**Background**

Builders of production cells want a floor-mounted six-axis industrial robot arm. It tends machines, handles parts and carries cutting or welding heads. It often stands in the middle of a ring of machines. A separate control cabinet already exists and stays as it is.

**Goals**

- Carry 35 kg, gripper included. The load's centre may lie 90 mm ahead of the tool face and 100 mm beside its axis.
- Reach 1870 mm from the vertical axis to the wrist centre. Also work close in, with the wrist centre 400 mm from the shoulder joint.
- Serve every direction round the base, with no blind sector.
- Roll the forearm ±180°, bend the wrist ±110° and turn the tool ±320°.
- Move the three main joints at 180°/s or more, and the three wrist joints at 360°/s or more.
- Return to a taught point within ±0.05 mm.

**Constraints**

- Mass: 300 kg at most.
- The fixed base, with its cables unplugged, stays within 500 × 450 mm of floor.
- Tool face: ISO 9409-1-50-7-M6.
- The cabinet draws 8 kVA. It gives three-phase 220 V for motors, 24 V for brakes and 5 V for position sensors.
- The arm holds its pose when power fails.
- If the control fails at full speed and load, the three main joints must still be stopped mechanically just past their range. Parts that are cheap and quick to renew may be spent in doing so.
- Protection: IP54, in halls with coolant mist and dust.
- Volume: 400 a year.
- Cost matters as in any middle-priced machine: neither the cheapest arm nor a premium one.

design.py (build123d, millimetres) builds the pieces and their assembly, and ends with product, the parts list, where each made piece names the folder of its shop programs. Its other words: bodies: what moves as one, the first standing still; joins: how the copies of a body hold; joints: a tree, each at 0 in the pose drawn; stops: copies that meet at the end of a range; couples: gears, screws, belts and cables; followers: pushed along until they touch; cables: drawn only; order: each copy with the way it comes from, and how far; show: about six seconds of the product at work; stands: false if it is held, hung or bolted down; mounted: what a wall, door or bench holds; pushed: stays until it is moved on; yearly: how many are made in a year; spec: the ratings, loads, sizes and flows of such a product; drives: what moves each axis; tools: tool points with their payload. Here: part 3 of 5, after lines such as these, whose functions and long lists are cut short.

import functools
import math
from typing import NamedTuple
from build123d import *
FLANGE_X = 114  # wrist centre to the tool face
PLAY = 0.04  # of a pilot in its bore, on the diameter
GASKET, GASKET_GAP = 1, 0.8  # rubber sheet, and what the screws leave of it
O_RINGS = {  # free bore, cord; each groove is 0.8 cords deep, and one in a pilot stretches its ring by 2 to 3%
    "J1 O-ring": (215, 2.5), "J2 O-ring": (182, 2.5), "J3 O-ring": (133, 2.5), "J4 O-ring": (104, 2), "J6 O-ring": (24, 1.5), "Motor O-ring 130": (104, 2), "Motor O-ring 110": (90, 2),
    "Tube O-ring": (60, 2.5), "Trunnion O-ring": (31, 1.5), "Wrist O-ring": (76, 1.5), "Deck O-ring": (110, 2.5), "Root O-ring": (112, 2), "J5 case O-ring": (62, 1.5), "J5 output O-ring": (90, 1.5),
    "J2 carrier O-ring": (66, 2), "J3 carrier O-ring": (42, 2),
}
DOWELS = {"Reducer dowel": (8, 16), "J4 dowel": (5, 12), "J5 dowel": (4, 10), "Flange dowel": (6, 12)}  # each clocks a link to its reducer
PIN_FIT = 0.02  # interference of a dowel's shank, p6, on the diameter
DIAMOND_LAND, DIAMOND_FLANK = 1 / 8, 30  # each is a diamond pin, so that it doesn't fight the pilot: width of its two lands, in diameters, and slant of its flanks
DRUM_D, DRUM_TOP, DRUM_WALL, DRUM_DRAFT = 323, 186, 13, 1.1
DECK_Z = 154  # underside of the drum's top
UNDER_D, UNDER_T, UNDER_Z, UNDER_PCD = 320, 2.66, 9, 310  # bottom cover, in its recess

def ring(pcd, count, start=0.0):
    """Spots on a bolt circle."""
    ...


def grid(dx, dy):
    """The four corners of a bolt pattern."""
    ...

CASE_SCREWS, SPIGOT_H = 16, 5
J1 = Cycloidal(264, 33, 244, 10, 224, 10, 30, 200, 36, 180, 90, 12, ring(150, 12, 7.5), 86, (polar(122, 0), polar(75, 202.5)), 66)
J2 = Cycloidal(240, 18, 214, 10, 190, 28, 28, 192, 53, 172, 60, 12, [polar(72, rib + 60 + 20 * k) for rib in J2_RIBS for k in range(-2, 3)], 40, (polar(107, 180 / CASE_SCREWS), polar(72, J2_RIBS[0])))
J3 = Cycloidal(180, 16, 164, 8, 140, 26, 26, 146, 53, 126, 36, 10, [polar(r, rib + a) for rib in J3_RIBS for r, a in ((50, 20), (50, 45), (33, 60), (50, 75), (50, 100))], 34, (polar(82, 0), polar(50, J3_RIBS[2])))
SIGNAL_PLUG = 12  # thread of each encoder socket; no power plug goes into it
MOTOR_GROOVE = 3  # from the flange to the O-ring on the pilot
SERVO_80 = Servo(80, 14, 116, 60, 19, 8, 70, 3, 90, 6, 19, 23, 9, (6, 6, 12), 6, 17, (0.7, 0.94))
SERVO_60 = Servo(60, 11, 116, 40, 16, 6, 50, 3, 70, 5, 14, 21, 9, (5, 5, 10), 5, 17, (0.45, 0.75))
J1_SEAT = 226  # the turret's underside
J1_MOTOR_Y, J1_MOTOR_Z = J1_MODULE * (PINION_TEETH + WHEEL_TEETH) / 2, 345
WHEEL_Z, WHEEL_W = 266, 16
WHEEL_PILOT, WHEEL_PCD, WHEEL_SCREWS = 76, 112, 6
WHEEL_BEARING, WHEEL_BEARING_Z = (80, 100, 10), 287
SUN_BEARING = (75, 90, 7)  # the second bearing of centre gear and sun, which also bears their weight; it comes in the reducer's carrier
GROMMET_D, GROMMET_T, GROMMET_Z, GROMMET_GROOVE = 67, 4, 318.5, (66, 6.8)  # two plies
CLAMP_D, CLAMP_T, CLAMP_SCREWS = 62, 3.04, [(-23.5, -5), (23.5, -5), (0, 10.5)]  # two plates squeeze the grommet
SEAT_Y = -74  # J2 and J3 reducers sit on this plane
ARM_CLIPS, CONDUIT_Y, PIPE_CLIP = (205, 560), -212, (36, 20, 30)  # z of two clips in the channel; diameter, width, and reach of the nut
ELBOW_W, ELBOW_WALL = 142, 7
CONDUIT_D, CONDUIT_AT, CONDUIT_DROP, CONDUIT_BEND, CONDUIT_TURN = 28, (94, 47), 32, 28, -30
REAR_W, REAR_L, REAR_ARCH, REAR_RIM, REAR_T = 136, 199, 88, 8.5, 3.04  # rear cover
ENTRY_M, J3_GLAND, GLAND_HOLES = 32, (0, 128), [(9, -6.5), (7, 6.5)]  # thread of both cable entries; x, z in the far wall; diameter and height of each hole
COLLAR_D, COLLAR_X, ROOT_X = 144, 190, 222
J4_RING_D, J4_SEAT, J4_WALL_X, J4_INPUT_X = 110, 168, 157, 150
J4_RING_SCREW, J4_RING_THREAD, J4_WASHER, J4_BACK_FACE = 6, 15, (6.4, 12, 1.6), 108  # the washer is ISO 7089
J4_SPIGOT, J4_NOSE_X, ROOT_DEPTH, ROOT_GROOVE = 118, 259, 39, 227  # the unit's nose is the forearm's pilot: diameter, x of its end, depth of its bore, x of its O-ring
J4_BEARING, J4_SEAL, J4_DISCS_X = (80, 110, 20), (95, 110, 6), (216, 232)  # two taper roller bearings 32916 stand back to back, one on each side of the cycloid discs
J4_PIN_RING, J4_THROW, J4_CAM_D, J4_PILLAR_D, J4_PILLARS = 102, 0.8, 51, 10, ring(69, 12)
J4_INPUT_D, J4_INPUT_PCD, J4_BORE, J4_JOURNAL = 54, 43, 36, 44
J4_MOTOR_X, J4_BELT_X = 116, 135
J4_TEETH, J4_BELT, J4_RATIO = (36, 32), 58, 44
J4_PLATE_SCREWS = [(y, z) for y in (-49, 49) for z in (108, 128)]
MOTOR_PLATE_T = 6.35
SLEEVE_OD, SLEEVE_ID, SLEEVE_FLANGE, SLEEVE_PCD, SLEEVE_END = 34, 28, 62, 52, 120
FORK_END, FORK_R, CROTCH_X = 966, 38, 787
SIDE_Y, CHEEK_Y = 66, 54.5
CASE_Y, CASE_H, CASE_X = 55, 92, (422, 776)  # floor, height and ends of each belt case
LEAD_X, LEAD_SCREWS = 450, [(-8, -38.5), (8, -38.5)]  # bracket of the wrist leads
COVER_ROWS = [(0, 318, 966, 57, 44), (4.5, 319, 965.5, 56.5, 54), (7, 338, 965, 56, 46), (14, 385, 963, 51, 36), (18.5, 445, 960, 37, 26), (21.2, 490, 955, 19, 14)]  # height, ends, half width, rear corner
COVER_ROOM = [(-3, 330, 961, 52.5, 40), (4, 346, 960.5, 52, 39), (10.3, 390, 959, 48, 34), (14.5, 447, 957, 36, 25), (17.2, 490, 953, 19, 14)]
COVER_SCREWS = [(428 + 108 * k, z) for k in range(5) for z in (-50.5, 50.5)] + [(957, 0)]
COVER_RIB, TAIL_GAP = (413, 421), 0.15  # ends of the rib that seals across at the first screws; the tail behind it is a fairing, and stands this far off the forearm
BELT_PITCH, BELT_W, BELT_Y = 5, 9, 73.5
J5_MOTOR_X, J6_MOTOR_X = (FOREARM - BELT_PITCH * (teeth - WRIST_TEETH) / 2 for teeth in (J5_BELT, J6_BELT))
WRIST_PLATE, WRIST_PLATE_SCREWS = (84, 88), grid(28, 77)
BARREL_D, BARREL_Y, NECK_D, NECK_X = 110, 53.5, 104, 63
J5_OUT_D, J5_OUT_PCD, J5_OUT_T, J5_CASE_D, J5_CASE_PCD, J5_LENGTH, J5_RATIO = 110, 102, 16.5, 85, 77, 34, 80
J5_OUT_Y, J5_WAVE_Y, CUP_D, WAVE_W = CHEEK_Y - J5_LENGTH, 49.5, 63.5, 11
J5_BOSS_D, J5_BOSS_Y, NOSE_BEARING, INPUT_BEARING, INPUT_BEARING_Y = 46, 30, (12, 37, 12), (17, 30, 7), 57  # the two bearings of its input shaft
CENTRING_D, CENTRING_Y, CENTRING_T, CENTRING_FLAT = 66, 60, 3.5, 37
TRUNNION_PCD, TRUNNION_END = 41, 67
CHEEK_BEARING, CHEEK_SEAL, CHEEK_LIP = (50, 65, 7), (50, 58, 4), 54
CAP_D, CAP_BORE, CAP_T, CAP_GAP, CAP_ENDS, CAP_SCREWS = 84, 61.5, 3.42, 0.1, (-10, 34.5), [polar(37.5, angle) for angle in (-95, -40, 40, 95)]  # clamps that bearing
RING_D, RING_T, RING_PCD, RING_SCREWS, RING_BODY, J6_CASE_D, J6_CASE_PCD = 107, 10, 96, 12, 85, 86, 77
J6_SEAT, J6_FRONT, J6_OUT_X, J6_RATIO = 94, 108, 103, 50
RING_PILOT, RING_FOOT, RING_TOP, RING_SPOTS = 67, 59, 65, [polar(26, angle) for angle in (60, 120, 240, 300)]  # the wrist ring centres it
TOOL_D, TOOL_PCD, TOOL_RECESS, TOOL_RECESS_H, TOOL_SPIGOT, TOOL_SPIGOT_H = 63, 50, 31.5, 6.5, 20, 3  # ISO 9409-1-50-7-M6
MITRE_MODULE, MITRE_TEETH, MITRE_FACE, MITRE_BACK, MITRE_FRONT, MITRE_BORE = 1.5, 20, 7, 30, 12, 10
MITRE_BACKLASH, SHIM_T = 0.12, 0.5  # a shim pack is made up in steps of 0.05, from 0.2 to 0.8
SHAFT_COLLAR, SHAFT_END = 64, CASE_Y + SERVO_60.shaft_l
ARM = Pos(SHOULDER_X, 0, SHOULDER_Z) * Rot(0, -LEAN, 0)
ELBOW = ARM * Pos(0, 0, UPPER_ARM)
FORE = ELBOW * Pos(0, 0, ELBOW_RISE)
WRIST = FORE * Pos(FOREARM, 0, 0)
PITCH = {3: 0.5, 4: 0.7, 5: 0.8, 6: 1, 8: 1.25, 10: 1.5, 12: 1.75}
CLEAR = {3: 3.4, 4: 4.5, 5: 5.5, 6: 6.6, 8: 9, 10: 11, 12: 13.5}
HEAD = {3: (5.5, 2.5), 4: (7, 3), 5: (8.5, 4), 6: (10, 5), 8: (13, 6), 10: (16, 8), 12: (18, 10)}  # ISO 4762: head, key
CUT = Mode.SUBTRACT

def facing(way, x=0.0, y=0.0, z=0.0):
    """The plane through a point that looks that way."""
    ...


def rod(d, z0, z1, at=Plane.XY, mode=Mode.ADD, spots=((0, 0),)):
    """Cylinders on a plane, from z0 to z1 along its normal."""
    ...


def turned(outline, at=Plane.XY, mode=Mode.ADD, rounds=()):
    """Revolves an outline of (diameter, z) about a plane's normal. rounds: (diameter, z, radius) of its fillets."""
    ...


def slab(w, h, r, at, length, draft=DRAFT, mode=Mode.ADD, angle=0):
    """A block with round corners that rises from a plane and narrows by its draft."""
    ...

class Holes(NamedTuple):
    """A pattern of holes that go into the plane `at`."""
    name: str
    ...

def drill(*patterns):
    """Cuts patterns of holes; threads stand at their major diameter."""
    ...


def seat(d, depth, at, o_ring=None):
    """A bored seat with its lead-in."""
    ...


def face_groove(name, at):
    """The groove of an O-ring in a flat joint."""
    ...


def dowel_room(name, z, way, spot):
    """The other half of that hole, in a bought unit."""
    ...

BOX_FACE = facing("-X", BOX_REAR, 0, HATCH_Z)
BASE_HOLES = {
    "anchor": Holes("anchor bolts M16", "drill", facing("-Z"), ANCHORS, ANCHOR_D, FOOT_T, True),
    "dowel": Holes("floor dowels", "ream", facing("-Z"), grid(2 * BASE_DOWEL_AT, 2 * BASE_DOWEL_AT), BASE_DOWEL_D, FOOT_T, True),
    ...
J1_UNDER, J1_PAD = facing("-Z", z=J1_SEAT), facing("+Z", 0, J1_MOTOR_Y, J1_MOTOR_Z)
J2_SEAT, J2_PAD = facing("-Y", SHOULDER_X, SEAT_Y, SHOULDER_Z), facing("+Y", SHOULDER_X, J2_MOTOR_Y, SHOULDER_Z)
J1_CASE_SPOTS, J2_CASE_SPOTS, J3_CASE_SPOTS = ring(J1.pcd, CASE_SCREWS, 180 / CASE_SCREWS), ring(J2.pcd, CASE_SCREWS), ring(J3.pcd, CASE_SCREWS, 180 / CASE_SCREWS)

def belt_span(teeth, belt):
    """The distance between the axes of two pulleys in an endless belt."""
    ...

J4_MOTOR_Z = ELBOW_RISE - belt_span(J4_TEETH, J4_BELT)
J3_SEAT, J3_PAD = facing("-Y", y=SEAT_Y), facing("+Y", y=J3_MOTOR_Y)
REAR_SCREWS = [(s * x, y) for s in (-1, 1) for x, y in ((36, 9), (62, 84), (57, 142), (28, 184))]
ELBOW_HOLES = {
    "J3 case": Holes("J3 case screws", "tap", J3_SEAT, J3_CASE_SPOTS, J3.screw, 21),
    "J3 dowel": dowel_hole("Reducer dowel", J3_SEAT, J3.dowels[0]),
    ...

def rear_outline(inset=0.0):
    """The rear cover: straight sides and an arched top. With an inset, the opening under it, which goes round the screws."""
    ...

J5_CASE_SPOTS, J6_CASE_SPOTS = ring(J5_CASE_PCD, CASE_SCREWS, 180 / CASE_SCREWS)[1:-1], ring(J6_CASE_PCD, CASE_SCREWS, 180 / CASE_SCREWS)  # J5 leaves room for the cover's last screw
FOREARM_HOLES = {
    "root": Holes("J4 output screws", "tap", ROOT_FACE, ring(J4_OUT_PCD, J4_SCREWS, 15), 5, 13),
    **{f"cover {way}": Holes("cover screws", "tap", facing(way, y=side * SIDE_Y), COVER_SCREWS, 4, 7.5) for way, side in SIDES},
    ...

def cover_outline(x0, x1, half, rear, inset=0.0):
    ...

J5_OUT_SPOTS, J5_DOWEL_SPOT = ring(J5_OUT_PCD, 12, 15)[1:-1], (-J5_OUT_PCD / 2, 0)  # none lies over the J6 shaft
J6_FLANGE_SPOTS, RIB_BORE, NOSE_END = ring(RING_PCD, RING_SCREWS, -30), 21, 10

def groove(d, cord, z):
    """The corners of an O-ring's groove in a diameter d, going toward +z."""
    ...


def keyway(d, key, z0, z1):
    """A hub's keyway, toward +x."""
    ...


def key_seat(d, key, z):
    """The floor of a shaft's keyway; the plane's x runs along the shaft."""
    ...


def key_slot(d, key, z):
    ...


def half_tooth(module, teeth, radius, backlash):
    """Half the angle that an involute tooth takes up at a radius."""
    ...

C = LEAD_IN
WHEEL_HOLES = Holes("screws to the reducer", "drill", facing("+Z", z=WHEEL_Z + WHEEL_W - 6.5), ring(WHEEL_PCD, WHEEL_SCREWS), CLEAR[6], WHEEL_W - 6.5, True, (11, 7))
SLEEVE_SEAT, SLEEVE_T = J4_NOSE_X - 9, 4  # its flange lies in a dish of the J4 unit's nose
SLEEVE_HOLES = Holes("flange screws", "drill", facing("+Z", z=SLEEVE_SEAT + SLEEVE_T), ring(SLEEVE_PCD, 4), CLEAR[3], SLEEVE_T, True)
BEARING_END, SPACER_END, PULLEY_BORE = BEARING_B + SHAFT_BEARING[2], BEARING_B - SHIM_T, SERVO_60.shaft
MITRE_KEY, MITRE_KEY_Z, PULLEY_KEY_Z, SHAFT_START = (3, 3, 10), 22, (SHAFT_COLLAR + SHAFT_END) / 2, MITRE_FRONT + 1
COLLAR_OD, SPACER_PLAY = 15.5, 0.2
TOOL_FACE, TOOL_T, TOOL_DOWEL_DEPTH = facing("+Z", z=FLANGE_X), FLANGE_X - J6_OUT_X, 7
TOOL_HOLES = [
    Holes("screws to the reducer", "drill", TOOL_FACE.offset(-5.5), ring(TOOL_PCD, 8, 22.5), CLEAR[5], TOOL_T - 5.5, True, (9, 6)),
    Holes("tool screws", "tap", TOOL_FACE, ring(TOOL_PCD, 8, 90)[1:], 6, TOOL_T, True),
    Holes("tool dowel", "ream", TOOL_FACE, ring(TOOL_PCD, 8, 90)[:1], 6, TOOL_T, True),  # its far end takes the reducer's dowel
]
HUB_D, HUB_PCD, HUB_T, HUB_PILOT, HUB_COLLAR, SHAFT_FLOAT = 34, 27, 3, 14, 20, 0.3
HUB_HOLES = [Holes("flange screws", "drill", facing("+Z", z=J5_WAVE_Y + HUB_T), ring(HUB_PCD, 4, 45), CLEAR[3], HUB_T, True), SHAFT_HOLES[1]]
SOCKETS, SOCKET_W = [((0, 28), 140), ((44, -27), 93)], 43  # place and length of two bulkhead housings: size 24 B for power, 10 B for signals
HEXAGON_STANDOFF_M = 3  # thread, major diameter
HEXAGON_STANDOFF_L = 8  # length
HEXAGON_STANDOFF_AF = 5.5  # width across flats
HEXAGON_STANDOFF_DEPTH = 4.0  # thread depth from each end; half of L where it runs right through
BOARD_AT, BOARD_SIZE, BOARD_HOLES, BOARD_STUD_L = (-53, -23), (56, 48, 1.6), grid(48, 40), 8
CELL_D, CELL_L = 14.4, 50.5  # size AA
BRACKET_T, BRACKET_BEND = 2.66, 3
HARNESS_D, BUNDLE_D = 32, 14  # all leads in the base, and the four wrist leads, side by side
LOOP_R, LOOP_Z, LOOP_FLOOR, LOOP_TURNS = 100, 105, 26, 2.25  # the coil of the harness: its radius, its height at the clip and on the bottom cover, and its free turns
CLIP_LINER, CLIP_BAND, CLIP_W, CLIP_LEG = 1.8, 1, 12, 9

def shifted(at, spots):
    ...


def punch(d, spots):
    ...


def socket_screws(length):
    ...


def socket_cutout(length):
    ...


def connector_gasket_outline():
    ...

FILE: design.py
def bottom_outline(opening=0):
    with BuildSketch() as cover:
        Circle(UNDER_D / 2)
        punch(CLEAR[4], BASE_HOLES["under"].spots)
        if opening:
            Circle(opening / 2, mode=CUT)
    return cover.sketch


def bottom_gasket_outline():
    return bottom_outline(DRUM_D - 2 * DRUM_WALL)


def rear_cover_outline():
    with BuildSketch() as cover:
        add(rear_outline())
        punch(CLEAR[4], REAR_SCREWS)
    return cover.sketch


def rear_gasket_outline():
    with BuildSketch() as gasket:
        add(rear_cover_outline())
        add(rear_outline(REAR_RIM), mode=CUT)
    return gasket.sketch


def side_gasket_outline():
    with BuildSketch() as gasket:
        add(cover_outline(COVER_RIB[0], *COVER_ROWS[0][2:4], FORK_R))
        with Locations((COVER_RIB[0], 0)):
            RectangleRounded(2 * FORK_R, 2 * COVER_ROWS[0][3], 2, align=(Align.MIN, Align.CENTER))
        add(cover_outline(COVER_RIB[1], *COVER_ROOM[0][2:], 1), mode=CUT)
        with Locations((COVER_RIB[1], 0)):
            RectangleRounded(2 * FORK_R, 2 * COVER_ROOM[0][3] - 2, 2, align=(Align.MIN, Align.CENTER), mode=CUT)
        with Locations(*[((COVER_RIB[0] + x) / 2, z) for x, z in COVER_SCREWS[:2]]):
            Rectangle(COVER_SCREWS[0][0] - COVER_RIB[0], 11.6)
        with Locations(*COVER_SCREWS):
            Circle(5.8)
        punch(CLEAR[4], COVER_SCREWS)
    return gasket.sketch


GROMMET_HOLES = [(CONDUIT_D, (0, -10)), (12, (-16, 10)), (7, (-6, 20.5)), (12, (16, 10)), (7, (6, 20.5))]  # conduit, then the leads of J1 and J2
NUT_PLATE_TAPS = Holes("clamp screws", "tap", facing("+Z", z=CLAMP_T), CLAMP_SCREWS, 4, CLAMP_T, True)


GROMMET_SLIT, SLIT_SKEW = 0.15, 12  # one cut of the laser, at this angle to the radius
GROMMET_SLITS = [Location((x, y), math.degrees(math.atan2(y, x)) + SLIT_SKEW) for d, (x, y) in GROMMET_HOLES]


def harness_grommet_outline(slits=()):
    """Squeezed between two plates, it swells into the groove of the turret's collar and onto the harness, which it seals and takes round.
    Each lead goes in from the side, through a slit to the rim; the upper ply lies turned over, and covers the slits of the lower."""
    with BuildSketch() as grommet:
        Circle(GROMMET_D / 2)
        for d, spot in GROMMET_HOLES:
            punch(d, [spot])
        punch(4, CLAMP_SCREWS)
        for place in slits:
            with Locations(place):
                Rectangle(GROMMET_D / 2, GROMMET_SLIT, align=(Align.MIN, Align.CENTER), mode=CUT)
    return grommet.sketch


def clamp_outline(holes=()):
    """A disc with a slot to the rim for the conduit and for each lead, which go in from the side."""
    with BuildSketch() as plate:
        Circle(CLAMP_D / 2)
        for d, (x, y) in GROMMET_HOLES:
            with Locations(Location((x, y), math.degrees(math.atan2(y, x)))):
                SlotCenterPoint((CLAMP_D / 2, 0), (0, 0), d + 1, mode=CUT)
        fillet(plate.vertices().filter_by(lambda v: math.hypot(v.X, v.Y) > CLAMP_D / 2 - 0.1 and abs(v.Y) > 0.1), 1)
        if holes:
            punch(CLEAR[4], holes)
    return plate.sketch


def motor_cutouts(motor, slots, screw, travel):
    """The slots let the motor slide, to tension its belt."""
    with BuildSketch(mode=Mode.PRIVATE) as cutouts:
        with Locations(*slots):
            SlotCenterToCenter(travel, CLEAR[screw])
        Circle(motor.pilot / 2 + 0.15)
    add(cutouts.sketch, mode=CUT)


def motor_taps(motor):
    return Holes("motor screws", "tap", facing("+Z", z=MOTOR_PLATE_T), ring(motor.pcd, 4, 45), motor.screw, MOTOR_PLATE_T, True)


J4_PLATE_SLOTS = [(z - J4_MOTOR_Z, -y) for y, z in J4_PLATE_SCREWS]


def wrist_plate_outline():
    with BuildSketch() as plate:
        RectangleRounded(*WRIST_PLATE, 6)
        motor_cutouts(SERVO_60, WRIST_PLATE_SCREWS, 4, 8)
    return plate.sketch


def j4_plate_outline():
    ears, half = sum(x for x, y in J4_PLATE_SLOTS) / 4, SERVO_80.frame / 2
    with BuildSketch() as plate:
        RectangleRounded(2 * half, 2 * half, 4)
        with Locations((ears, 0)):
            RectangleRounded(36, 110, 4)
        fillet(plate.vertices().filter_by(lambda v: abs(v.Y) == half and abs(v.X - ears) < 20), 3)
        motor_cutouts(SERVO_80, J4_PLATE_SLOTS, 5, 4)
    return plate.sketch


def flat(outline, thickness, *patterns):
    with BuildPart() as sheet:
        extrude(outline, thickness, dir=(0, 0, 1))
        drill(*patterns)
    return sheet.part


def make_connector_gasket():
    return flat(connector_gasket_outline(), GASKET)


def make_bottom_cover():
    return flat(bottom_outline(), UNDER_T)


def make_bottom_gasket():
    return flat(bottom_gasket_outline(), GASKET)


def make_rear_cover():
    return flat(rear_cover_outline(), REAR_T)


def make_rear_gasket():
    return flat(rear_gasket_outline(), GASKET)


def make_side_gasket():
    return flat(side_gasket_outline(), GASKET)


def make_harness_grommet():
    return flat(harness_grommet_outline(GROMMET_SLITS), GROMMET_T)


def make_nut_plate():
    return flat(clamp_outline(), CLAMP_T, NUT_PLATE_TAPS)


def make_clamp_plate():
    return flat(clamp_outline(CLAMP_SCREWS), CLAMP_T)


def make_wrist_motor_plate():
    return flat(wrist_plate_outline(), MOTOR_PLATE_T, motor_taps(SERVO_60))


def make_j4_motor_plate():
    return flat(j4_plate_outline(), MOTOR_PLATE_T, motor_taps(SERVO_80))


CAP_RECESS = (CHEEK_BEARING[1] + 0.5, TRUNNION_END - SIDE_Y - CAP_GAP)
CAP_HOLES = Holes("cap screws", "drill", facing("+Z", z=CAP_T), CAP_SCREWS, CLEAR[3], CAP_T, True)


def bearing_cap_outline():
    """Open toward the J6 belt, and flat toward the cover's last screw."""
    with BuildSketch() as cap:
        Circle(CAP_D / 2)
        Circle(CAP_BORE / 2, mode=CUT)
        with Locations((CAP_ENDS[0], 0)):
            Rectangle(CAP_ENDS[1] - CAP_ENDS[0], 2 * CAP_D, align=(Align.MIN, Align.CENTER), mode=Mode.INTERSECT)
    return cap.sketch


def make_bearing_cap():
    """Stands just off the cheek, so that its screws clamp the bearing's outer ring on its shoulder; the inner ring floats."""
    with BuildPart() as cap:
        add(flat(bearing_cap_outline(), CAP_T, CAP_HOLES))
        rod(CAP_RECESS[0], 0, CAP_RECESS[1], mode=CUT)
    return cap.part


class Bracket(NamedTuple):
    """An angle that bears a cable clip. Its foot lies on z = 0, and its leg rises along z."""
    face: float  # x of the leg's outer side
    foot: float
    leg: float
    width: float
    screw: float
    spots: list
    clip: tuple  # y, z of the clip's screw


def clip_size(d):
    """From a clip's screw to the middle of what it holds: along its legs, and above them."""
    return d / 2 + CLIP_LEG, d / 2 + CLIP_LINER + CLIP_BAND


HARNESS_BRACKET = Bracket(LOOP_R + clip_size(HARNESS_D)[1] + BRACKET_T, 28, 34, 50, 6, BASE_HOLES["bracket"].spots, (0, DECK_Z - LOOP_Z - clip_size(HARNESS_D)[0]))
LEAD_BRACKET = Bracket(-22, 22, 66, 30, 4, [(z, x) for x, z in LEAD_SCREWS], (0, CASE_Y + BRACKET_T - clip_size(BUNDLE_D)[0]))


def angle_bracket(b):
    t = BRACKET_T
    with BuildPart() as bracket:
        with BuildSketch(Plane.XZ.offset(-b.width / 2)) as section:
            Polygon((b.face - b.foot, 0), (b.face, 0), (b.face, b.leg), (b.face - t, b.leg), (b.face - t, t), (b.face - b.foot, t), align=None)
            fillet(section.vertices().sort_by_distance((b.face, 0, 0))[0], BRACKET_BEND + t)
            fillet(section.vertices().sort_by_distance((b.face - t, t, 0))[0], BRACKET_BEND)
        extrude(amount=b.width)
        rod(CLEAR[b.screw], 0, t, mode=CUT, spots=b.spots)
        rod(CLEAR[5], 0, -t, facing("+X", b.face), CUT, [b.clip])
    return bracket.part


def make_harness_bracket():
    """Hangs under the deck and keeps the fixed end of the coil that takes up the turns of J1."""
    return angle_bracket(HARNESS_BRACKET)


def make_lead_bracket():
    """Reaches in through a window of the forearm, and keeps the twist of J4 off the plugs of the wrist motors."""
    return angle_bracket(LEAD_BRACKET)


def make_battery_board():
    """Feeds the backup cell through a fuse to the six encoders, and bridges four minutes while the cell is changed."""
    with BuildSketch() as board:
        Rectangle(*BOARD_SIZE[:2])
        punch(3.2, BOARD_HOLES)
    return flat(board.sketch, BOARD_SIZE[2])


# Motors and reducers have the frames of their class


def tapped(spots, d, z0, z1, pitch=0, male=False):
    """Threads of a bought piece, along its z."""
    return [{"male": male, "d": d, "pitch": pitch or PITCH[d], "from": [x, y, z0], "to": [x, y, z1]} for x, y in spots]


def lathe_part(outline):
    with BuildPart() as part:
        turned(outline)
    return part.part


def hoop(bore, od, z0, z1):
    return lathe_part([(bore, z0), (od, z0), (od, z1), (bore, z1)])


class Inside(NamedTuple):
    """Where things lie in a cycloidal reducer."""
    race: float  # outer diameter of the main bearings
    hub: float  # and their bore
    front: float  # the back of the carrier's front plate
    back: tuple  # its rear plate
    crank: float  # radius of the three cranks


def inside(unit):
    race = min(unit.pilot, unit.body) - 12
    return Inside(race, race - 16, unit.face - 24, (12 - unit.rear, 22 - unit.rear), (race / 2 + unit.sun / 2) / 2 - 1)


def make_cycloidal_case(unit):
    i, top, pilot = inside(unit), unit.face - 3, unit.pilot - PLAY
    tail = [(unit.body, -unit.rear), (unit.body, -unit.depth)] if unit.rear > unit.depth else []
    nose = [(unit.body, unit.flange), (unit.body, top - 1), (unit.body - 2, top)] if top > unit.flange else []
    with BuildPart() as case:
        turned([(i.race, -unit.rear), *tail, (pilot - 2, -unit.depth), (pilot, 1 - unit.depth), *groove(pilot, 2.5, -5), (pilot, 0), (unit.od - 2, 0), (unit.od, 1), (unit.od, unit.flange - 1), (unit.od - 2, unit.flange), *nose,
                (i.race, top), (i.race, i.front), (i.race - 8, i.front), (i.race - 8, i.back[1]), (i.race, i.back[1])])
        spots = {J1.od: J1_CASE_SPOTS, J2.od: J2_CASE_SPOTS, J3.od: J3_CASE_SPOTS}[unit.od]
        rod(CLEAR[unit.screw], 0, unit.flange, mode=CUT, spots=spots)
        dowel_room("Reducer dowel", 0, 1, unit.dowels[0])
        if not nose:
            rod(HEAD[unit.screw][0] + 1, unit.flange - unit.screw - 1, unit.flange, mode=CUT, spots=spots)
    return case.part


def make_cycloidal_carrier(unit, seal=None):
    """seal: the O-ring round the grease way of a solid carrier."""
    i, spigot = inside(unit), unit.spigot - PLAY
    with BuildPart() as carrier:
        turned([(0, i.front), (i.hub - 0.1, i.front), (i.hub - 0.1, unit.face - 2.5), (unit.carrier, unit.face - 2.5), (unit.carrier, unit.face), (spigot, unit.face),
                (spigot, unit.face + SPIGOT_H - C), (spigot - 2 * C, unit.face + SPIGOT_H), (0, unit.face + SPIGOT_H)])
        rod(i.hub - 0.1, *i.back)
        rod(unit.od / 12, i.back[1], i.front, spots=ring(2 * i.crank, 3, 60))
        rod(unit.od / 16, -unit.rear, i.front + 4, mode=CUT, spots=ring(2 * i.crank, 3))
        rod(unit.bore or unit.sun + 2, -unit.rear, unit.face + SPIGOT_H if unit.bore else i.front, mode=CUT)
        rod(unit.bolt, unit.face - 19, unit.face, mode=CUT, spots=unit.bolts)
        dowel_room("Reducer dowel", unit.face, -1, unit.dowels[1])
        if unit.bore:  # the outer ring of the sun's bearing slides in its seat
            rod(SUN_BEARING[1], i.back[0], i.back[0] + SUN_BEARING[2] + SHAFT_FLOAT, mode=CUT)
            rod(SUN_BEARING[1] - 5, *i.back, mode=CUT)
        if seal:
            rod(8, i.front, unit.face + SPIGOT_H, mode=CUT)
            face_groove(seal, facing("+Z", z=unit.face))
    return carrier.part


def make_cycloidal_gears(unit):
    """Three planets on eccentric shafts, and the two cycloid discs that these throw."""
    i = inside(unit)
    middle = (i.back[1] + i.front) / 2
    with BuildPart() as gears:
        rod(i.race - 13, i.back[1] + 0.5, middle - 0.3, spots=[(1.5, 0)])
        rod(i.race - 13, middle + 0.3, i.front - 0.5, spots=[(-1.5, 0)])
        rod(unit.od / 12 + 5, i.back[1], i.front, mode=CUT, spots=ring(2 * i.crank, 3, 60))
        rod((unit.bore or unit.sun) + 6, i.back[1], i.front, mode=CUT)
        rod(unit.od / 16, 3 - unit.rear, i.front + 4, spots=ring(2 * i.crank, 3))
        rod(2 * i.crank - unit.sun - 0.6, 3 - unit.rear, i.back[0] - 1, spots=ring(2 * i.crank, 3))
    return gears.part


def make_main_bearing(unit):
    """Angular contact; a pair carries the joint."""
    i = inside(unit)
    return lathe_part([(i.hub, 0), (i.hub + 5, 0), (i.hub + 5, 1), (i.race - 5, 1), (i.race - 5, 0), (i.race, 0), (i.race, 10), (i.race - 5, 10), (i.race - 5, 9), (i.hub + 5, 9), (i.hub + 5, 10), (i.hub, 10)])


def make_shaft_seal(d, od, w):
    """Its back lies on z = 0; the lip opens toward what it keeps back."""
    h = od - d
    return lathe_part([(od, 0), (od, w), (od - 0.25 * h, w), (od - 0.25 * h, 0.3 * w), (d + 0.4 * h, 0.3 * w), (d + 0.4 * h, 0.9 * w), (d + 0.2 * h, 0.9 * w), (d, 0.7 * w), (d + 0.2 * h, 0.25 * w), (d + 0.2 * h, 0)])


def make_input_gear(unit, motor):
    """Comes with the reducer, bored and keyed for the motor. z is that of the motor."""
    end = motor.shaft_l + 0.5
    with BuildPart() as gear:
        turned([(motor.shaft + 1, motor.collar), (unit.sun - 1, motor.collar), (unit.sun, motor.collar + C), (unit.sun, end + 4), (unit.sun - 2, end + 5), (CLEAR[motor.end_screw], end + 5), (CLEAR[motor.end_screw], end),
                (motor.shaft, end), (motor.shaft, motor.collar + C)])
        keyway(motor.shaft, motor.key, motor.collar, end)
    return gear.part


J1_HUB, SUN_SHOULDER = J1_SEAT - WHEEL_Z, inside(J1).back[0]  # in the reducer, whose z looks down


def make_j1_input_gear():
    """The hollow sun that the centre gear is screwed to. Its bearing is tight on the journal below its teeth."""
    pilot, journal, end = WHEEL_PILOT - PLAY, SUN_BEARING[0], SUN_SHOULDER + SUN_BEARING[2]
    with BuildPart() as sun:
        turned([(J1.bore, J1_HUB - 4), (pilot - 1, J1_HUB - 4), (pilot, J1_HUB - 3.5), (pilot, J1_HUB), (WHEEL_PCD + 14, J1_HUB), (WHEEL_PCD + 14, -J1.rear - 0.5), (J1.sun, -J1.rear - 0.5), (J1.sun, SUN_SHOULDER - 0.5),
                (journal + 4, SUN_SHOULDER - 0.5), (journal + 4, SUN_SHOULDER), (journal, SUN_SHOULDER), (journal, end), (J1.bore, end)])
        rod(6, J1_HUB, -J1.rear, mode=CUT, spots=WHEEL_HOLES.spots)
    return sun.part


def motor_sockets(motor):
    """Power and signal, on the motor's +x side."""
    return [Plane((motor.frame / 2, 0, -share * motor.length), x_dir=(0, 0, 1), z_dir=(1, 0, 0)) for share in motor.sockets]


def make_servo_stator(motor):
    f, pilot = motor.frame, motor.pilot - PLAY
    with BuildPart() as stator:
        with BuildSketch():
            RectangleRounded(f, f, f / 9)
        extrude(amount=-motor.flange)
        with BuildSketch(Plane.XY.offset(-motor.flange)) as frame:
            Rectangle(f, f)
            with Locations(*grid(f + 2 * motor.notch, f + 2 * motor.notch)):
                RectangleRounded(4 * motor.notch, 4 * motor.notch, motor.notch / 2, mode=CUT)
        extrude(amount=motor.flange - motor.length)
        turned([(0, 0), (pilot, 0), *(groove(pilot, 2, MOTOR_GROOVE) if motor.pilot_h > 3 else []), (pilot, motor.pilot_h - C), (pilot - 2 * C, motor.pilot_h), (0, motor.pilot_h)])
        rod(CLEAR[motor.screw], 0, -motor.flange, mode=CUT, spots=ring(motor.pcd, 4, 45))
        shaft, room = motor.shaft + 4.1, 0.56 * f + 1
        turned([(0, 10), (shaft, 10), (shaft, -0.12 * motor.length), (room, -0.12 * motor.length), (room, -0.66 * motor.length), (shaft, -0.66 * motor.length), (shaft, -0.74 * motor.length),
                (0.7 * f, -0.74 * motor.length), (0.7 * f, 3 - motor.length), (shaft, 3 - motor.length), (shaft, -motor.length), (0, -motor.length)], mode=CUT)
        for socket, thread in zip(motor_sockets(motor), (motor.plug, SIGNAL_PLUG)):
            rod(thread, 0, -6, socket, CUT)
    return stator.part


def motor_key_z(motor):
    return (motor.collar + motor.shaft_l) / 2


def make_servo_rotor(motor):
    shaft, drum, tail = motor.shaft + 4, 0.56 * motor.frame, -motor.length - motor.cap / 2
    with BuildPart() as rotor:
        turned([(0, motor.shaft_l), (motor.shaft - 2 * C, motor.shaft_l), (motor.shaft, motor.shaft_l - C), (motor.shaft, motor.collar), (shaft, motor.collar), (shaft, -0.12 * motor.length - 2), (drum, -0.12 * motor.length - 2),
                (drum, 2 - 0.66 * motor.length), (shaft, 2 - 0.66 * motor.length), (shaft, -motor.length), (8, -motor.length), (8, tail), (0, tail)])
        key_slot(motor.shaft, motor.key, motor_key_z(motor))
        rod(motor.end_screw, motor.shaft_l, motor.shaft_l - 2.5 * motor.end_screw, mode=CUT)
    return rotor.part


def make_servo_brake(motor):
    """Spring-applied, released by 24 V: magnet body, friction disc and end plate."""
    bore, od, z0, z1 = motor.shaft + 4.4, 0.7 * motor.frame, -0.74 * motor.length, 3 - motor.length
    disc = z0 + 0.25 * (z1 - z0)
    return lathe_part([(bore, z0), (od, z0), (od, disc + 2), (od - 6, disc + 2), (od - 6, disc - 1), (od, disc - 1), (od, z1), (bore, z1)])


def make_servo_encoder(motor):
    z0, z1 = -motor.length, -motor.length - motor.cap
    with BuildPart() as encoder:
        turned([(8.4, z0), (motor.cap_d, z0), (motor.cap_d - 2, z1), (0, z1), (0, z1 + 4), (8.4, z1 + 4)], rounds=[(motor.cap_d - 2, z1, 4)])
    return encoder.part


def make_plug(thread):
    """A keyed round plug, held by its coupling thread."""
    d, h = thread + 3, 1.2 * thread
    return lathe_part([(0, -5), (thread - 1, -5), (thread, -4.5), (thread, 0), (d, 0), (d, 0.5 * h), (thread, 0.55 * h), (0.8 * thread, h), (0, h)])


J4_CONES_X = (J4_DISCS_X[0] - J4_BEARING[2], J4_DISCS_X[1] + J4_BEARING[2])  # the carrier's two shoulders preload the bearings here
J4_OUT_HEADS, J4_LID_X, J4_STEP_X = ROOT_X - 14, J4_NOSE_X - 3, J4_SEAT + 6
J4_DISH_D, J4_HUB_D, J4_HUB_X = SLEEVE_FLANGE + 2, SLEEVE_FLANGE + 7, SLEEVE_SEAT - 9
J4_INPUT_SPOTS = ring(J4_INPUT_PCD, 6)


def make_j4_ring():
    """The fixed carrier: a journal for each main bearing, and between them the pillars that pass through the discs."""
    d, journal, shoulder, bore, (rear, front) = J4_RING_D - PLAY, J4_BEARING[0] - 0.1, J4_SEAL[0], J4_JOURNAL + 0.1, J4_CONES_X
    with BuildPart() as fixed:
        turned([(J4_INPUT_D + 1, J4_SEAT), (d - 2, J4_SEAT), (d, J4_SEAT + 1), *groove(d, 2, J4_SEAT + 13), (d, COLLAR_X - 1), (shoulder, COLLAR_X - 1), (shoulder, rear), (journal, rear),
                (journal, J4_DISCS_X[0]), (bore, J4_DISCS_X[0]), (bore, J4_STEP_X + 0.5), (J4_INPUT_D + 1, J4_STEP_X + 0.5)])
        rod(J4_PILLAR_D, *J4_DISCS_X, spots=J4_PILLARS)
        turned([(bore, J4_DISCS_X[1]), (journal, J4_DISCS_X[1]), (journal, front), (shoulder, front), (shoulder, J4_LID_X - 1), (J4_HUB_D + 1, J4_LID_X - 1), (J4_HUB_D + 1, J4_HUB_X - 0.5), (bore, J4_HUB_X - 0.5)])
        rod(J4_RING_SCREW, J4_SEAT, J4_SEAT + J4_RING_THREAD, mode=CUT, spots=ELBOW_HOLES["J4 ring"].spots)
        dowel_room("J4 dowel", J4_SEAT, 1, *ELBOW_HOLES["J4 dowel"].spots)
    return fixed.part

def make_j4_output():
    """The turning case: the collar, the ring of pins between the two bearing seats, and the nose."""
    spigot, race, (rear, front) = J4_SPIGOT - PLAY, J4_BEARING[1], J4_DISCS_X
    with BuildPart() as output:
        turned([(race, COLLAR_X), (COLLAR_D - 2, COLLAR_X), (COLLAR_D, COLLAR_X + 1), (COLLAR_D, ROOT_X - C), (COLLAR_D - 2 * C, ROOT_X), (spigot, ROOT_X), *groove(spigot, 2, ROOT_GROOVE),
                (spigot, J4_NOSE_X - 1), (spigot - 2, J4_NOSE_X), (J4_DISH_D, J4_NOSE_X), (J4_DISH_D, SLEEVE_SEAT), (SLEEVE_OD + 0.2, SLEEVE_SEAT), (SLEEVE_OD + 0.2, J4_HUB_X),
                (J4_HUB_D, J4_HUB_X), (J4_HUB_D, J4_LID_X), (race, J4_LID_X), (race, front), (J4_PIN_RING, front), (J4_PIN_RING, rear), (race, rear)])
        rod(CLEAR[5], COLLAR_X, ROOT_X, mode=CUT, spots=FOREARM_HOLES["root"].spots)
        rod(9.5, COLLAR_X, J4_OUT_HEADS, mode=CUT, spots=FOREARM_HOLES["root"].spots)
        rod(3, SLEEVE_SEAT, SLEEVE_SEAT - 8, mode=CUT, spots=SLEEVE_HOLES.spots)
        dowel_room("J4 dowel", ROOT_X, -1, *FOREARM_HOLES["J4 dowel"].spots)
    return output.part


def j4_throws(d, mode=Mode.ADD, spots=((0, 0),)):
    """Rounds for each of the two cycloid discs, thrown to opposite sides."""
    middle = sum(J4_DISCS_X) / 2
    for x, side in zip(J4_DISCS_X, (-1, 1)):
        rod(d, x - side * 0.5, middle, mode=mode, spots=shifted((side * J4_THROW, 0), spots))


def make_j4_cycloid_set():
    """Two discs."""
    with BuildPart() as discs:
        j4_throws(J4_PIN_RING - 2 * J4_THROW - 0.4)
        j4_throws(J4_CAM_D + 0.1, CUT)
        j4_throws(J4_PILLAR_D + 2 * J4_THROW + 0.1, CUT, J4_PILLARS)
    return discs.part


def make_j4_main_bearing():
    """Taper rollers. The back of its cone lies on z = 0."""
    bore, od, w = J4_BEARING
    return lathe_part([(bore, 0), (bore + 12, 0), (bore + 12, 2), (od - 6, 4), (od, 4), (od, w), (od - 11, w), (od - 11, w - 1), (bore + 6, w - 3), (bore + 6, w), (bore, w)])


def make_j4_eccentric_shaft():
    """The hollow input."""
    d, end = J4_INPUT_D - PLAY, J4_HUB_X - 0.5
    with BuildPart() as shaft:
        turned([(0, J4_INPUT_X), (d - 1, J4_INPUT_X), (d, J4_INPUT_X + C), (d, J4_STEP_X), (J4_JOURNAL, J4_STEP_X), (J4_JOURNAL, end), (0, end)])
        j4_throws(J4_CAM_D)
        rod(J4_BORE, J4_INPUT_X, end, mode=CUT)
        rod(3, J4_INPUT_X, J4_INPUT_X + 11, mode=CUT, spots=J4_INPUT_SPOTS)
    return shaft.part


CUP_OD, CUP_ID, WAVE_D = CUP_D - 1.1, CUP_D - 3.1, CUP_D - 3.5


def make_j5_case():
    """Circular spline and inner ring of the crossed roller bearing."""
    foot, recess = J5_OUT_Y + 3.5, J5_WAVE_Y + 0.5
    with BuildPart() as case:
        turned([(CUP_D, foot), (J5_CASE_D, foot), (J5_CASE_D, CHEEK_Y - C), (J5_CASE_D - 2 * C, CHEEK_Y), (CUP_D, CHEEK_Y)])
        seat(CENTRING_D, CHEEK_Y - recess, facing("+Z", z=CHEEK_Y), "J5 case O-ring")
        rod(4, CHEEK_Y, CHEEK_Y - 9, mode=CUT, spots=J5_CASE_SPOTS)
    return case.part


def make_j5_output():
    """Outer ring of the bearing, with the flexspline."""
    d, brim, top = J5_OUT_D - PLAY, J5_OUT_Y + 3, J5_OUT_Y + J5_OUT_T
    with BuildPart() as output:
        turned([(CUP_ID, J5_OUT_Y), (d - 2 * C, J5_OUT_Y), (d, J5_OUT_Y + C), (d, top), (J5_CASE_D + 0.1, top), (J5_CASE_D + 0.1, brim), (CUP_OD, brim), (CUP_OD, J5_WAVE_Y), (CUP_ID, J5_WAVE_Y)])
        rod(CLEAR[4], J5_OUT_Y, top, mode=CUT, spots=J5_OUT_SPOTS)
        dowel_room("J5 dowel", J5_OUT_Y, 1, J5_DOWEL_SPOT)
        face_groove("J5 output O-ring", facing("-Z", z=J5_OUT_Y))
    return output.part


def make_j5_wave_generator():
    with BuildPart() as wave:
        rod(WAVE_D, J5_WAVE_Y - WAVE_W, J5_WAVE_Y)
        rod(HUB_PILOT, J5_WAVE_Y - WAVE_W, J5_WAVE_Y, mode=CUT)
        rod(3, J5_WAVE_Y, J5_WAVE_Y - 9, mode=CUT, spots=HUB_HOLES[0].spots)
    return wave.part


J6_FLANGE_TOP, J6_CUP_X, J6_WAVE_END = NECK_X + RING_T, RING_TOP + 1, SHAFT_END + 0.5


def make_j6_case():
    """Circular spline, with the flange."""
    recess = RING_TOP + 0.3
    with BuildPart() as case:
        turned([(CUP_D, recess), (RING_PILOT, recess), (RING_PILOT, NECK_X + C), (RING_PILOT + 2 * C, NECK_X), (RING_D - 2 * C, NECK_X), (RING_D, NECK_X + C), (RING_D, J6_FLANGE_TOP - C), (RING_D - 2 * C, J6_FLANGE_TOP),
                (RING_BODY, J6_FLANGE_TOP), (RING_BODY, J6_SEAT), (CUP_D, J6_SEAT)])
        rod(CLEAR[4], NECK_X, J6_FLANGE_TOP, mode=CUT, spots=J6_FLANGE_SPOTS)
        rod(3, J6_SEAT, J6_SEAT - 8, mode=CUT, spots=J6_CASE_SPOTS)
        face_groove("Wrist O-ring", facing("-Z", z=NECK_X))
    return case.part


def make_j6_bearing_ring():
    with BuildPart() as outer:
        turned([(CUP_D, J6_SEAT), (J6_CASE_D - 2 * C, J6_SEAT), (J6_CASE_D, J6_SEAT + C), (J6_CASE_D, J6_FRONT - C), (J6_CASE_D - 2 * C, J6_FRONT), (TOOL_D + 1, J6_FRONT), (TOOL_D + 1, J6_OUT_X - 1), (CUP_D, J6_OUT_X - 1)])
        rod(CLEAR[3], J6_SEAT, J6_FRONT, mode=CUT, spots=J6_CASE_SPOTS)
    return outer.part


def make_j6_output():
    """Flexspline and inner ring of the bearing. Its bore lets the washer and screw of the wave generator through."""
    floor, race = J6_SEAT - 2, CUP_D - 0.1
    with BuildPart() as output:
        turned([(TOOL_SPIGOT, floor), (CUP_ID, floor), (CUP_ID, J6_CUP_X), (CUP_OD, J6_CUP_X), (CUP_OD, floor), (race, floor), (race, J6_OUT_X), (TOOL_SPIGOT + 2 * C, J6_OUT_X), (TOOL_SPIGOT, J6_OUT_X - C)])
        rod(5, J6_OUT_X, J6_OUT_X - 9, mode=CUT, spots=TOOL_HOLES[0].spots)
        rod(DOWELS["Flange dowel"][0], J6_OUT_X, FLANGE_X - TOOL_DOWEL_DEPTH - DOWELS["Flange dowel"][1], mode=CUT, spots=TOOL_HOLES[2].spots)
        face_groove("J6 O-ring", facing("+Z", z=J6_OUT_X))
    return output.part


def make_j6_wave_generator():
    """Clamped between the shaft's collar and its end washer."""
    hub, cam = PULLEY_BORE + 8, J6_CUP_X + 0.5
    with BuildPart() as wave:
        turned([(PULLEY_BORE, SHAFT_COLLAR), (hub, SHAFT_COLLAR), (hub, cam), (WAVE_D, cam), (WAVE_D, J6_WAVE_END), (PULLEY_BORE, J6_WAVE_END)])
        keyway(PULLEY_BORE, SERVO_60.key, SHAFT_COLLAR, J6_OUT_X)
    return wave.part


def make_mitre_gear():
    """Straight teeth on 45 degree cones, with the apex at the origin; the first tooth lies over the keyway."""
    m, r = MITRE_MODULE, MITRE_MODULE * MITRE_TEETH / 2
    cone, virtual, s = r * math.sqrt(2), MITRE_TEETH * math.sqrt(2), math.sqrt(0.5)
    inner = 1 - MITRE_FACE / cone
    rim = lambda h, k: (2 * k * (r + h * s), k * (r - h * s))  # h above the pitch cone, k along it
    flank = [(h, half_tooth(m, virtual, cone + h, MITRE_BACKLASH / 2)) for h in (-1.6 * m, -0.8 * m, -0.3 * m, 0.2 * m, 0.6 * m, 0.95 * m)]
    corners = [((cone + h) * math.cos(t) - cone, side * (cone + h) * math.sin(t)) for side in (1, -1) for h, t in flank[::side]]
    ends = [Face(Wire.make_polygon([(k * (r + h * s), k * u, k * (r - h * s)) for h, u in corners])) for k in (0.999, inner + 0.001)]
    with BuildPart() as gear:
        turned([(MITRE_BORE, MITRE_FRONT), (rim(-1.25 * m, inner)[0] - 2 * (MITRE_FRONT - rim(-1.25 * m, inner)[1]), MITRE_FRONT), rim(-1.25 * m, inner), rim(-1.25 * m, 1), (24, 2 * r - 12), (24, MITRE_BACK - 1),
                (COLLAR_OD, MITRE_BACK - 1), (COLLAR_OD, MITRE_BACK), (MITRE_BORE, MITRE_BACK)])
        tooth = loft(ends, ruled=True, mode=Mode.PRIVATE)
        with PolarLocations(0, MITRE_TEETH):
            add(tooth)
        keyway(MITRE_BORE, MITRE_KEY, 0, MITRE_BACK)
    return gear.part


def pitch_radius(teeth):
    return teeth * BELT_PITCH / (2 * math.pi)


def on_belt(teeth, belt, s, h):
    """The point that lies s along the loop, clockwise from the top of pulley 1, and h outside the pitch line."""
    (r1, r2), span = map(pitch_radius, teeth), belt_span(teeth, belt)
    a = math.asin((r1 - r2) / span)
    run, wrap = span * math.cos(a), r2 * (math.pi - 2 * a)
    if s < run:
        return (r1 + h) * math.sin(a) + s * math.cos(a), (r1 + h) * math.cos(a) - s * math.sin(a)
    if s < run + wrap:
        t = math.pi / 2 - a - (s - run) / r2
        return span + (r2 + h) * math.cos(t), (r2 + h) * math.sin(t)
    if s < 2 * run + wrap:
        s -= run + wrap
        return span + (r2 + h) * math.sin(a) - s * math.cos(a), -(r2 + h) * math.cos(a) - s * math.sin(a)
    t = a - math.pi / 2 - (s - 2 * run - wrap) / r1
    return (r1 + h) * math.cos(t), (r1 + h) * math.sin(t)


BELT_BACK, BELT_LAND, PULLEY_FACE, PULLEY_FLANGE = 1.2, 0.57, 11, 1.5  # HTD 5M


def make_belt(teeth, belt):
    """Pulley 1 turns about the origin, pulley 2 further along x."""
    span, (r1, r2) = belt_span(teeth, belt), (pitch_radius(n) + BELT_BACK for n in teeth)
    a = math.asin((r1 - r2) / span)
    top1, top2 = (r1 * math.sin(a), r1 * math.cos(a)), (span + r2 * math.sin(a), r2 * math.cos(a))
    with BuildPart() as loop:
        with BuildSketch(Plane.XY.offset(-BELT_W / 2)):
            with BuildLine():
                Line(top1, top2)
                ThreePointArc(top2, (span + r2, 0), (top2[0], -top2[1]))
                Line((top2[0], -top2[1]), (top1[0], -top1[1]))
                ThreePointArc((top1[0], -top1[1]), (-r1, 0), top1)
            make_face()
            Polygon(*[on_belt(teeth, belt, (k + 0.5) * BELT_PITCH + u, -BELT_LAND - h) for k in range(belt) for u, h in ((-1.6, 0), (-0.9, 1.9), (0.9, 1.9), (1.6, 0))][::-1], align=None, mode=CUT)
        extrude(amount=BELT_W, dir=(0, 0, 1))
    return loop.part


def groove_angle(teeth, belt, which):
    """Where a tooth of the belt lies on pulley 0 or 1."""
    span = belt_span(teeth, belt)
    x, y = on_belt(teeth, belt, (math.ceil(span / BELT_PITCH) + 2.5 if which else belt - 0.5) * BELT_PITCH, 0)
    return math.degrees(math.atan2(y, x - which * span))


def pulley_rim(teeth, z, angle, flanged):
    """Teeth centred on z. Only a motor's pulley has flanges, so that the belt slides onto the other from the side."""
    r = pitch_radius(teeth) - BELT_LAND
    with BuildSketch(Plane.XY.offset(z - PULLEY_FACE / 2)) as rim:
        Circle(r)
        with PolarLocations(r, teeth, angle):
            Polygon((0.3, 1.75), (-2.15, 1.05), (-2.15, -1.05), (0.3, -1.75), align=None, mode=CUT)
    extrude(rim.sketch, PULLEY_FACE, dir=(0, 0, 1))
    for side in (-1, 1) if flanged else ():
        rod(2 * r + 5, z + side * PULLEY_FACE / 2, z + side * (PULLEY_FACE / 2 + PULLEY_FLANGE))


def make_keyed_pulley(motor, teeth, z, angle, flanged=True):
    """z is that of the motor: the hub bears on the shaft's shoulder, and a washer in its recess holds it."""
    with BuildPart() as pulley:
        pulley_rim(teeth, z, angle, flanged)
        rod(motor.shaft + 8, motor.collar, z)
        rod(motor.shaft, motor.collar, z + 20, mode=CUT)
        rod(motor.shaft + 8, motor.shaft_l + 0.5, z + 20, mode=CUT)
        keyway(motor.shaft, motor.key, motor.collar, z + 20)
    return pulley.part


J4_PULLEY_BACK = J4_BELT_X - PULLEY_FACE / 2


def make_j4_pulley():
    with BuildPart() as pulley:
        pulley_rim(J4_TEETH[0], J4_BELT_X, groove_angle(J4_TEETH, J4_BELT, 0), False)
        rod(J4_INPUT_D + 6, J4_BELT_X + PULLEY_FACE / 2, J4_INPUT_X + 3)
        rod(J4_INPUT_D, J4_INPUT_X, J4_INPUT_X + 3, mode=CUT)
        rod(J4_BORE, J4_PULLEY_BACK, J4_INPUT_X, mode=CUT)
        rod(CLEAR[3], J4_PULLEY_BACK, J4_INPUT_X, mode=CUT, spots=J4_INPUT_SPOTS)
    return pulley.part


def make_bearing_ring(size, outer):
    bore, od, w = size
    play = 0.2 * outer
    land, top, edge = bore + 0.32 * (od - bore) + play, bore + 0.6 * (od - bore) + play, (w - play) / 4
    race = [(land, edge), (top, edge), (top, w - edge), (land, w - edge)] if size in (WHEEL_BEARING, SUN_BEARING, CHEEK_BEARING, NOSE_BEARING, INPUT_BEARING) else []
    if outer:
        return lathe_part([(land, 0.3), *race, (land, w - 0.3), (od - 3.6, w - 0.3), (od - 3.6, w), (od, w), (od, 0), (od - 3.6, 0), (od - 3.6, 0.3)])
    return lathe_part([(bore, 0), (land, 0), *race, (land, w), (bore, w)])


def make_key(key):
    with BuildPart() as parallel_key:
        with BuildSketch():
            SlotOverall(key[2], key[0])
        extrude(amount=key[1])
    return parallel_key.part


def make_o_ring(bore, cord):
    with BuildPart() as o_ring:
        Torus((bore + cord) / 2, cord / 2)
    return o_ring.part


def hexagon_socket(flats, top, depth):
    with BuildSketch(Plane.XY.offset(top)) as socket:
        RegularPolygon(flats / 2, 6, major_radius=False)
    extrude(socket.sketch, -depth, dir=(0, 0, 1), mode=CUT)


@functools.cache
def make_cap_screw(d, length):
    """ISO 4762."""
    head, key = HEAD[d]
    with BuildPart() as screw:
        turned([(0, -length), (d - 0.8, -length), (d, 0.4 - length), (d, 0), (head, 0), (head, 0.9 * d), (0.9 * head, d), (0, d)])
        hexagon_socket(key, d, 0.55 * d)
    return screw.part


def make_button_screw(d, length):
    """ISO 7380."""
    head, h, key = {3: (5.7, 1.65, 2), 4: (7.6, 2.2, 2.5), 5: (9.5, 2.75, 3), 6: (10.5, 3.3, 4)}[d]
    with BuildPart() as screw:
        turned([(0, -length), (d - 0.8, -length), (d, 0.4 - length), (d, 0), (head, 0), (head, 0.15 * h), (0.85 * head, 0.55 * h), (0.5 * head, h), (0, h)])
        hexagon_socket(key, h, 0.6 * h)
    return screw.part


def make_grease_plug():
    """DIN 908 M10 x 1."""
    with BuildPart() as plug:
        turned([(0, -8), (8.6, -8), (10, -7.3), (10, 0), (14, 0), (14, 2.5), (13, 3), (0, 3)])
        hexagon_socket(5, 3, 5)
    return plug.part


def make_taper_plug():
    """DIN 906 M10 x 1: it seals in its thread, flush with the face."""
    with BuildPart() as plug:
        turned([(0, -8), (8.8, -8), (10, -7.4), (10, -0.6), (8.8, 0), (0, 0)])
        hexagon_socket(5, 0, 4)
    return plug.part


def make_lock_nut():
    """ISO 7040 M5."""
    with BuildPart() as nut:
        with BuildSketch():
            RegularPolygon(4, 6, major_radius=False)
        extrude(amount=4.7)
        turned([(0, 4.7), (7.5, 4.7), (6.4, 6.2), (0, 6.2)])
        rod(5, 0, 6.2, mode=CUT)
    return nut.part


def make_pin(d, length):
    """The shank of a clinch stud."""
    return lathe_part([(0, 0), (d, 0), (d, length - C), (d - 2 * C, length), (0, length)])


def make_diamond_pin(d, length):
    """Its round shank is pressed in with x along the joint's radius. The head bears on two lands, and is free by 0.13 mm or more each way along x."""
    shank, head, half, land = d + PIN_FIT, d - PLAY, length / 2, DIAMOND_LAND * d
    slant = math.tan(math.radians(DIAMOND_FLANK))
    waist = land / 2 + math.sqrt(head ** 2 - land ** 2) / 2 * slant
    with BuildPart() as pin:
        turned([(0, 0), (shank - 2 * C, 0), (shank, C), (shank, half), (head, half), (head, length - C), (head - 2 * C, length), (0, length)])
        with BuildSketch(Plane.XY.offset(half)) as relief:
            Circle(d)
            Polygon((waist, 0), (0, waist / slant), (-waist, 0), (0, -waist / slant), align=None, mode=CUT)
        extrude(relief.sketch, half, dir=(0, 0, 1), mode=CUT)
    return pin.part


def make_hexagon_standoff_standoff():
    up = (Align.CENTER, Align.CENTER, Align.MIN)
    with BuildPart() as standoff:
        Cylinder(0.59 * HEXAGON_STANDOFF_AF, HEXAGON_STANDOFF_L, align=up)
        chamfer(standoff.edges().filter_by(GeomType.CIRCLE), 0.08 * HEXAGON_STANDOFF_AF)  # turned ends, which cut the hexagon's corners
        with BuildSketch():
            RegularPolygon(HEXAGON_STANDOFF_AF / 2, 6, major_radius=False, rotation=30)
        extrude(amount=HEXAGON_STANDOFF_L, mode=Mode.INTERSECT)
        with Locations((0, 0, 0), (0, 0, HEXAGON_STANDOFF_L - HEXAGON_STANDOFF_DEPTH)):
            Cylinder(HEXAGON_STANDOFF_M / 2, HEXAGON_STANDOFF_DEPTH, align=up, mode=Mode.SUBTRACT)  # threads, at their major diameter
    return standoff.part


def entry_neck():
    """The thread and hexagon of a cable entry."""
    rod(ENTRY_M, -ELBOW_WALL, 0)
    with BuildSketch() as hexagon:
        RegularPolygon(ENTRY_M / 2 + 2, 6, major_radius=False)
    extrude(hexagon.sketch, 4)


def make_gland():
    """Two halves round a slit insert: they go onto leads that have their plugs on. The parting is"""
    with BuildPart() as gland:
        entry_neck()
        turned([(0, 0), (ENTRY_M + 3, 0), (ENTRY_M + 3, 15), (ENTRY_M - 2, 18), (0, 18)])
        for d, height in GLAND_HOLES:
            rod(d, -ELBOW_WALL, 18, mode=CUT, spots=[(0, -height)])
    return gland.part


def make_conduit_fitting():
    """A swept swivel elbow in two halves: it grips the end of the conduit, and the leads go on through its neck. The parting is"""
    mouth, start, bore = facing("+X", CONDUIT_BEND, 0, CONDUIT_DROP), CONDUIT_DROP - CONDUIT_BEND, ENTRY_M - 5
    with BuildPart() as fitting:
        entry_neck()
        rod(bore, -ELBOW_WALL, start, mode=CUT)
        with BuildSketch(Plane.XY.offset(start)) as wall:
            Circle(ENTRY_M / 2)
            Circle(bore / 2, mode=CUT)
        revolve(wall.sketch, Axis((CONDUIT_BEND, 0, start), (0, 1, 0)), 90)
        turned([(CONDUIT_D + 0.4, 0), (CONDUIT_D + 6, 0), (CONDUIT_D + 6, 12), (CONDUIT_D + 0.4, 12)], mouth)
    return fitting.part


def make_pipe_clip():
    """A rubber-lined band with a nut on its side. What it holds runs along z."""
    d, width, reach = PIPE_CLIP
    with BuildPart() as clip:
        rod(d, -width / 2, width / 2)
        Box(4, d + 12, width)
        rod(14, 0, reach, facing("+X"))
        rod(8, d / 2, reach, facing("+X"), CUT)
        rod(CONDUIT_D + 0.4, -width, width, mode=CUT)
    return clip.part


SOCKET_FLANGE = 4


def make_bulkhead_socket(length):
    """A housing of the B series, with its insert and the pins of its locking lever."""
    body, insert = length - 21, length - 36
    with BuildPart() as socket:
        slab(length, SOCKET_W, 4, Plane.XY, SOCKET_FLANGE, 0)
        slab(body, SOCKET_W, 6, Plane.XY, 28, 0)
        slab(body - 8, 35, 3, Plane.XY.offset(16), 14, 0, CUT)
        slab(insert, 34, 3, Plane.XY.offset(-16), 40, 0)
        with Locations(Plane.XY.offset(18)), GridLocations(7, 10, int(insert / 8), 3):
            Cylinder(1.5, 12, mode=CUT)
        rod(5, -23.5, 23.5, facing("+Y", z=18), spots=[(side * (body / 2 - 9), 0) for side in (-1, 1)])
        rod(CLEAR[4], 0, SOCKET_FLANGE, mode=CUT, spots=socket_screws(length))
    return socket.part


def make_socket_gasket(length):
    with BuildSketch() as gasket:
        RectangleRounded(length, SOCKET_W, 4)
        socket_cutout(length)
        punch(CLEAR[4], socket_screws(length))
    return flat(gasket.sketch, GASKET)


def make_battery():
    """One sleeved cell."""
    return lathe_part([(0, -CELL_L / 2), (CELL_D - 1, -CELL_L / 2), (CELL_D, C - CELL_L / 2), (CELL_D, CELL_L / 2 - C), (CELL_D - 1, CELL_L / 2), (0, CELL_L / 2)])


def make_p_clip(d):
    """A rubber-lined band, with its screw on the z axis."""
    arm, r = clip_size(d)
    with BuildPart() as clip:
        with BuildSketch(Plane.XZ.offset(-CLIP_W / 2)):
            with Locations((-arm, r)):
                Circle(r)
            with Locations((-arm, 0)):
                Rectangle(arm + 6, 2 * CLIP_BAND, align=(Align.MIN, Align.MIN))
            with Locations((-arm, r)):
                Circle(d / 2 + 0.2, mode=CUT)
        extrude(amount=CLIP_W)
        rod(CLEAR[5], 0, 2 * CLIP_BAND, mode=CUT)
    return clip.part


def make_earth_lug():
    with BuildPart() as lug:
        with BuildSketch():
            Circle(5)
            Rectangle(17, 5, align=(Align.MAX, Align.CENTER))
            Circle(2.65, mode=CUT)
        extrude(amount=1)
        rod(4.5, 9, 17, facing("-X", z=2.25))
    return lug.part


# ---- Where the pieces sit

FLIP = Rot(180, 0, 0)


def over(at, spots, height=0.0):
    """Places on a plane, or at a height above it."""
    return [Location(at) * Pos(x, y, height) for x, y in spots]


def heads(holes, height=0.0):
    return over(holes.at, holes.spots, height)


def radial(hole, height):
    """The place in a single hole, with its x pointing away from the joint's axis."""
    (x, y), = hole.spots
    return heads(hole, height)[0] * Rot(0, 0, math.degrees(math.atan2(y, x)))


def dowels(name, *holes):
    """Each is (frame, hole): a dowel stands half in it."""
    return [frame * radial(hole, -hole.depth) * make_diamond_pin(*DOWELS[name]) for frame, hole in holes]


def under(at, spots, height):
    """Places for screws that point along a plane's normal."""
    return [place * FLIP for place in over(at, spots, height)]


def motor_screws(motor):
    return under(Plane.XY, ring(motor.pcd, 4, 45), -motor.flange)


def motor_plugs(motor):
    return [Location(socket) for socket in motor_sockets(motor)]


def motor_key(motor):
    return Location(key_seat(motor.shaft, motor.key, motor_key_z(motor)))


def bearing_places(unit):
    return [Pos(0, 0, inside(unit).back[0]), Pos(0, 0, inside(unit).front)]


def seal_place(unit):
    return Pos(0, 0, unit.face - 3) * FLIP


def bedded(name, place):
    """An O-ring on the floor of its groove, in the face at that place."""
    return place * Pos(0, 0, -0.3 * O_RINGS[name][1]) * make_o_ring(*O_RINGS[name])


def stretched(name, pilot):
    """An O-ring as it lies in the groove of a pilot."""
    cord = O_RINGS[name][1]
    return make_o_ring(pilot - PLAY - 1.6 * cord, cord)


def point(place, x=0.0, y=0.0, z=0.0):
    return [round(v, 3) for v in (place * Pos(x, y, z)).position]


def heading(place, x=0.0, y=0.0, z=1.0):
    return [round(v, 6) for v in (place * Pos(x, y, z)).position - place.position]


AHEAD, NEAR, FAR = (Location(facing(w)) for w in ("+X", "-Y", "+Y"))
AT_J1, AT_J2, AT_J3 = Location(J1_UNDER), ARM * Location(facing("-Y", y=SEAT_Y)), ELBOW * Location(J3_SEAT)
AT_J2_CASE = Location(J2_SEAT)
AT_J4, AT_J5, AT_CROSS, AT_J6 = FORE * AHEAD, WRIST * FAR, WRIST * NEAR, WRIST * AHEAD
AT_M1 = Location(Plane(J1_PAD.origin, x_dir=(0, 1, 0), z_dir=(0, 0, -1)))
AT_M2 = Location(Plane(J2_PAD.origin, x_dir=(0, 0, -1), z_dir=(0, -1, 0)))
AT_M3 = ELBOW * Location(Plane(J3_PAD.origin, x_dir=(0, 0, 1), z_dir=(0, -1, 0)))
AT_M4 = ELBOW * Location(Plane((J4_MOTOR_X, 0, J4_MOTOR_Z), x_dir=(0, 0, 1), z_dir=(1, 0, 0)))
AT_M5 = FORE * Location(facing("+Y", J5_MOTOR_X, CASE_Y))
AT_M6 = FORE * Location(facing("-Y", J6_MOTOR_X, -CASE_Y)) * Rot(0, 0, 180)
AT_J4_BELT = FORE * Location(Plane((0, 0, 0), x_dir=(0, 0, -1), z_dir=(1, 0, 0)))
AT_PINION = Pos(0, J1_MOTOR_Y, 0) * Rot(0, 0, 90)
AT_MITRE, AT_CAP = AT_J6 * Rot(0, 0, 180 / MITRE_TEETH), AT_CROSS * Pos(0, 0, SIDE_Y + CAP_GAP)
AT_PANEL = Location(BOX_FACE.offset(GASKET_GAP))
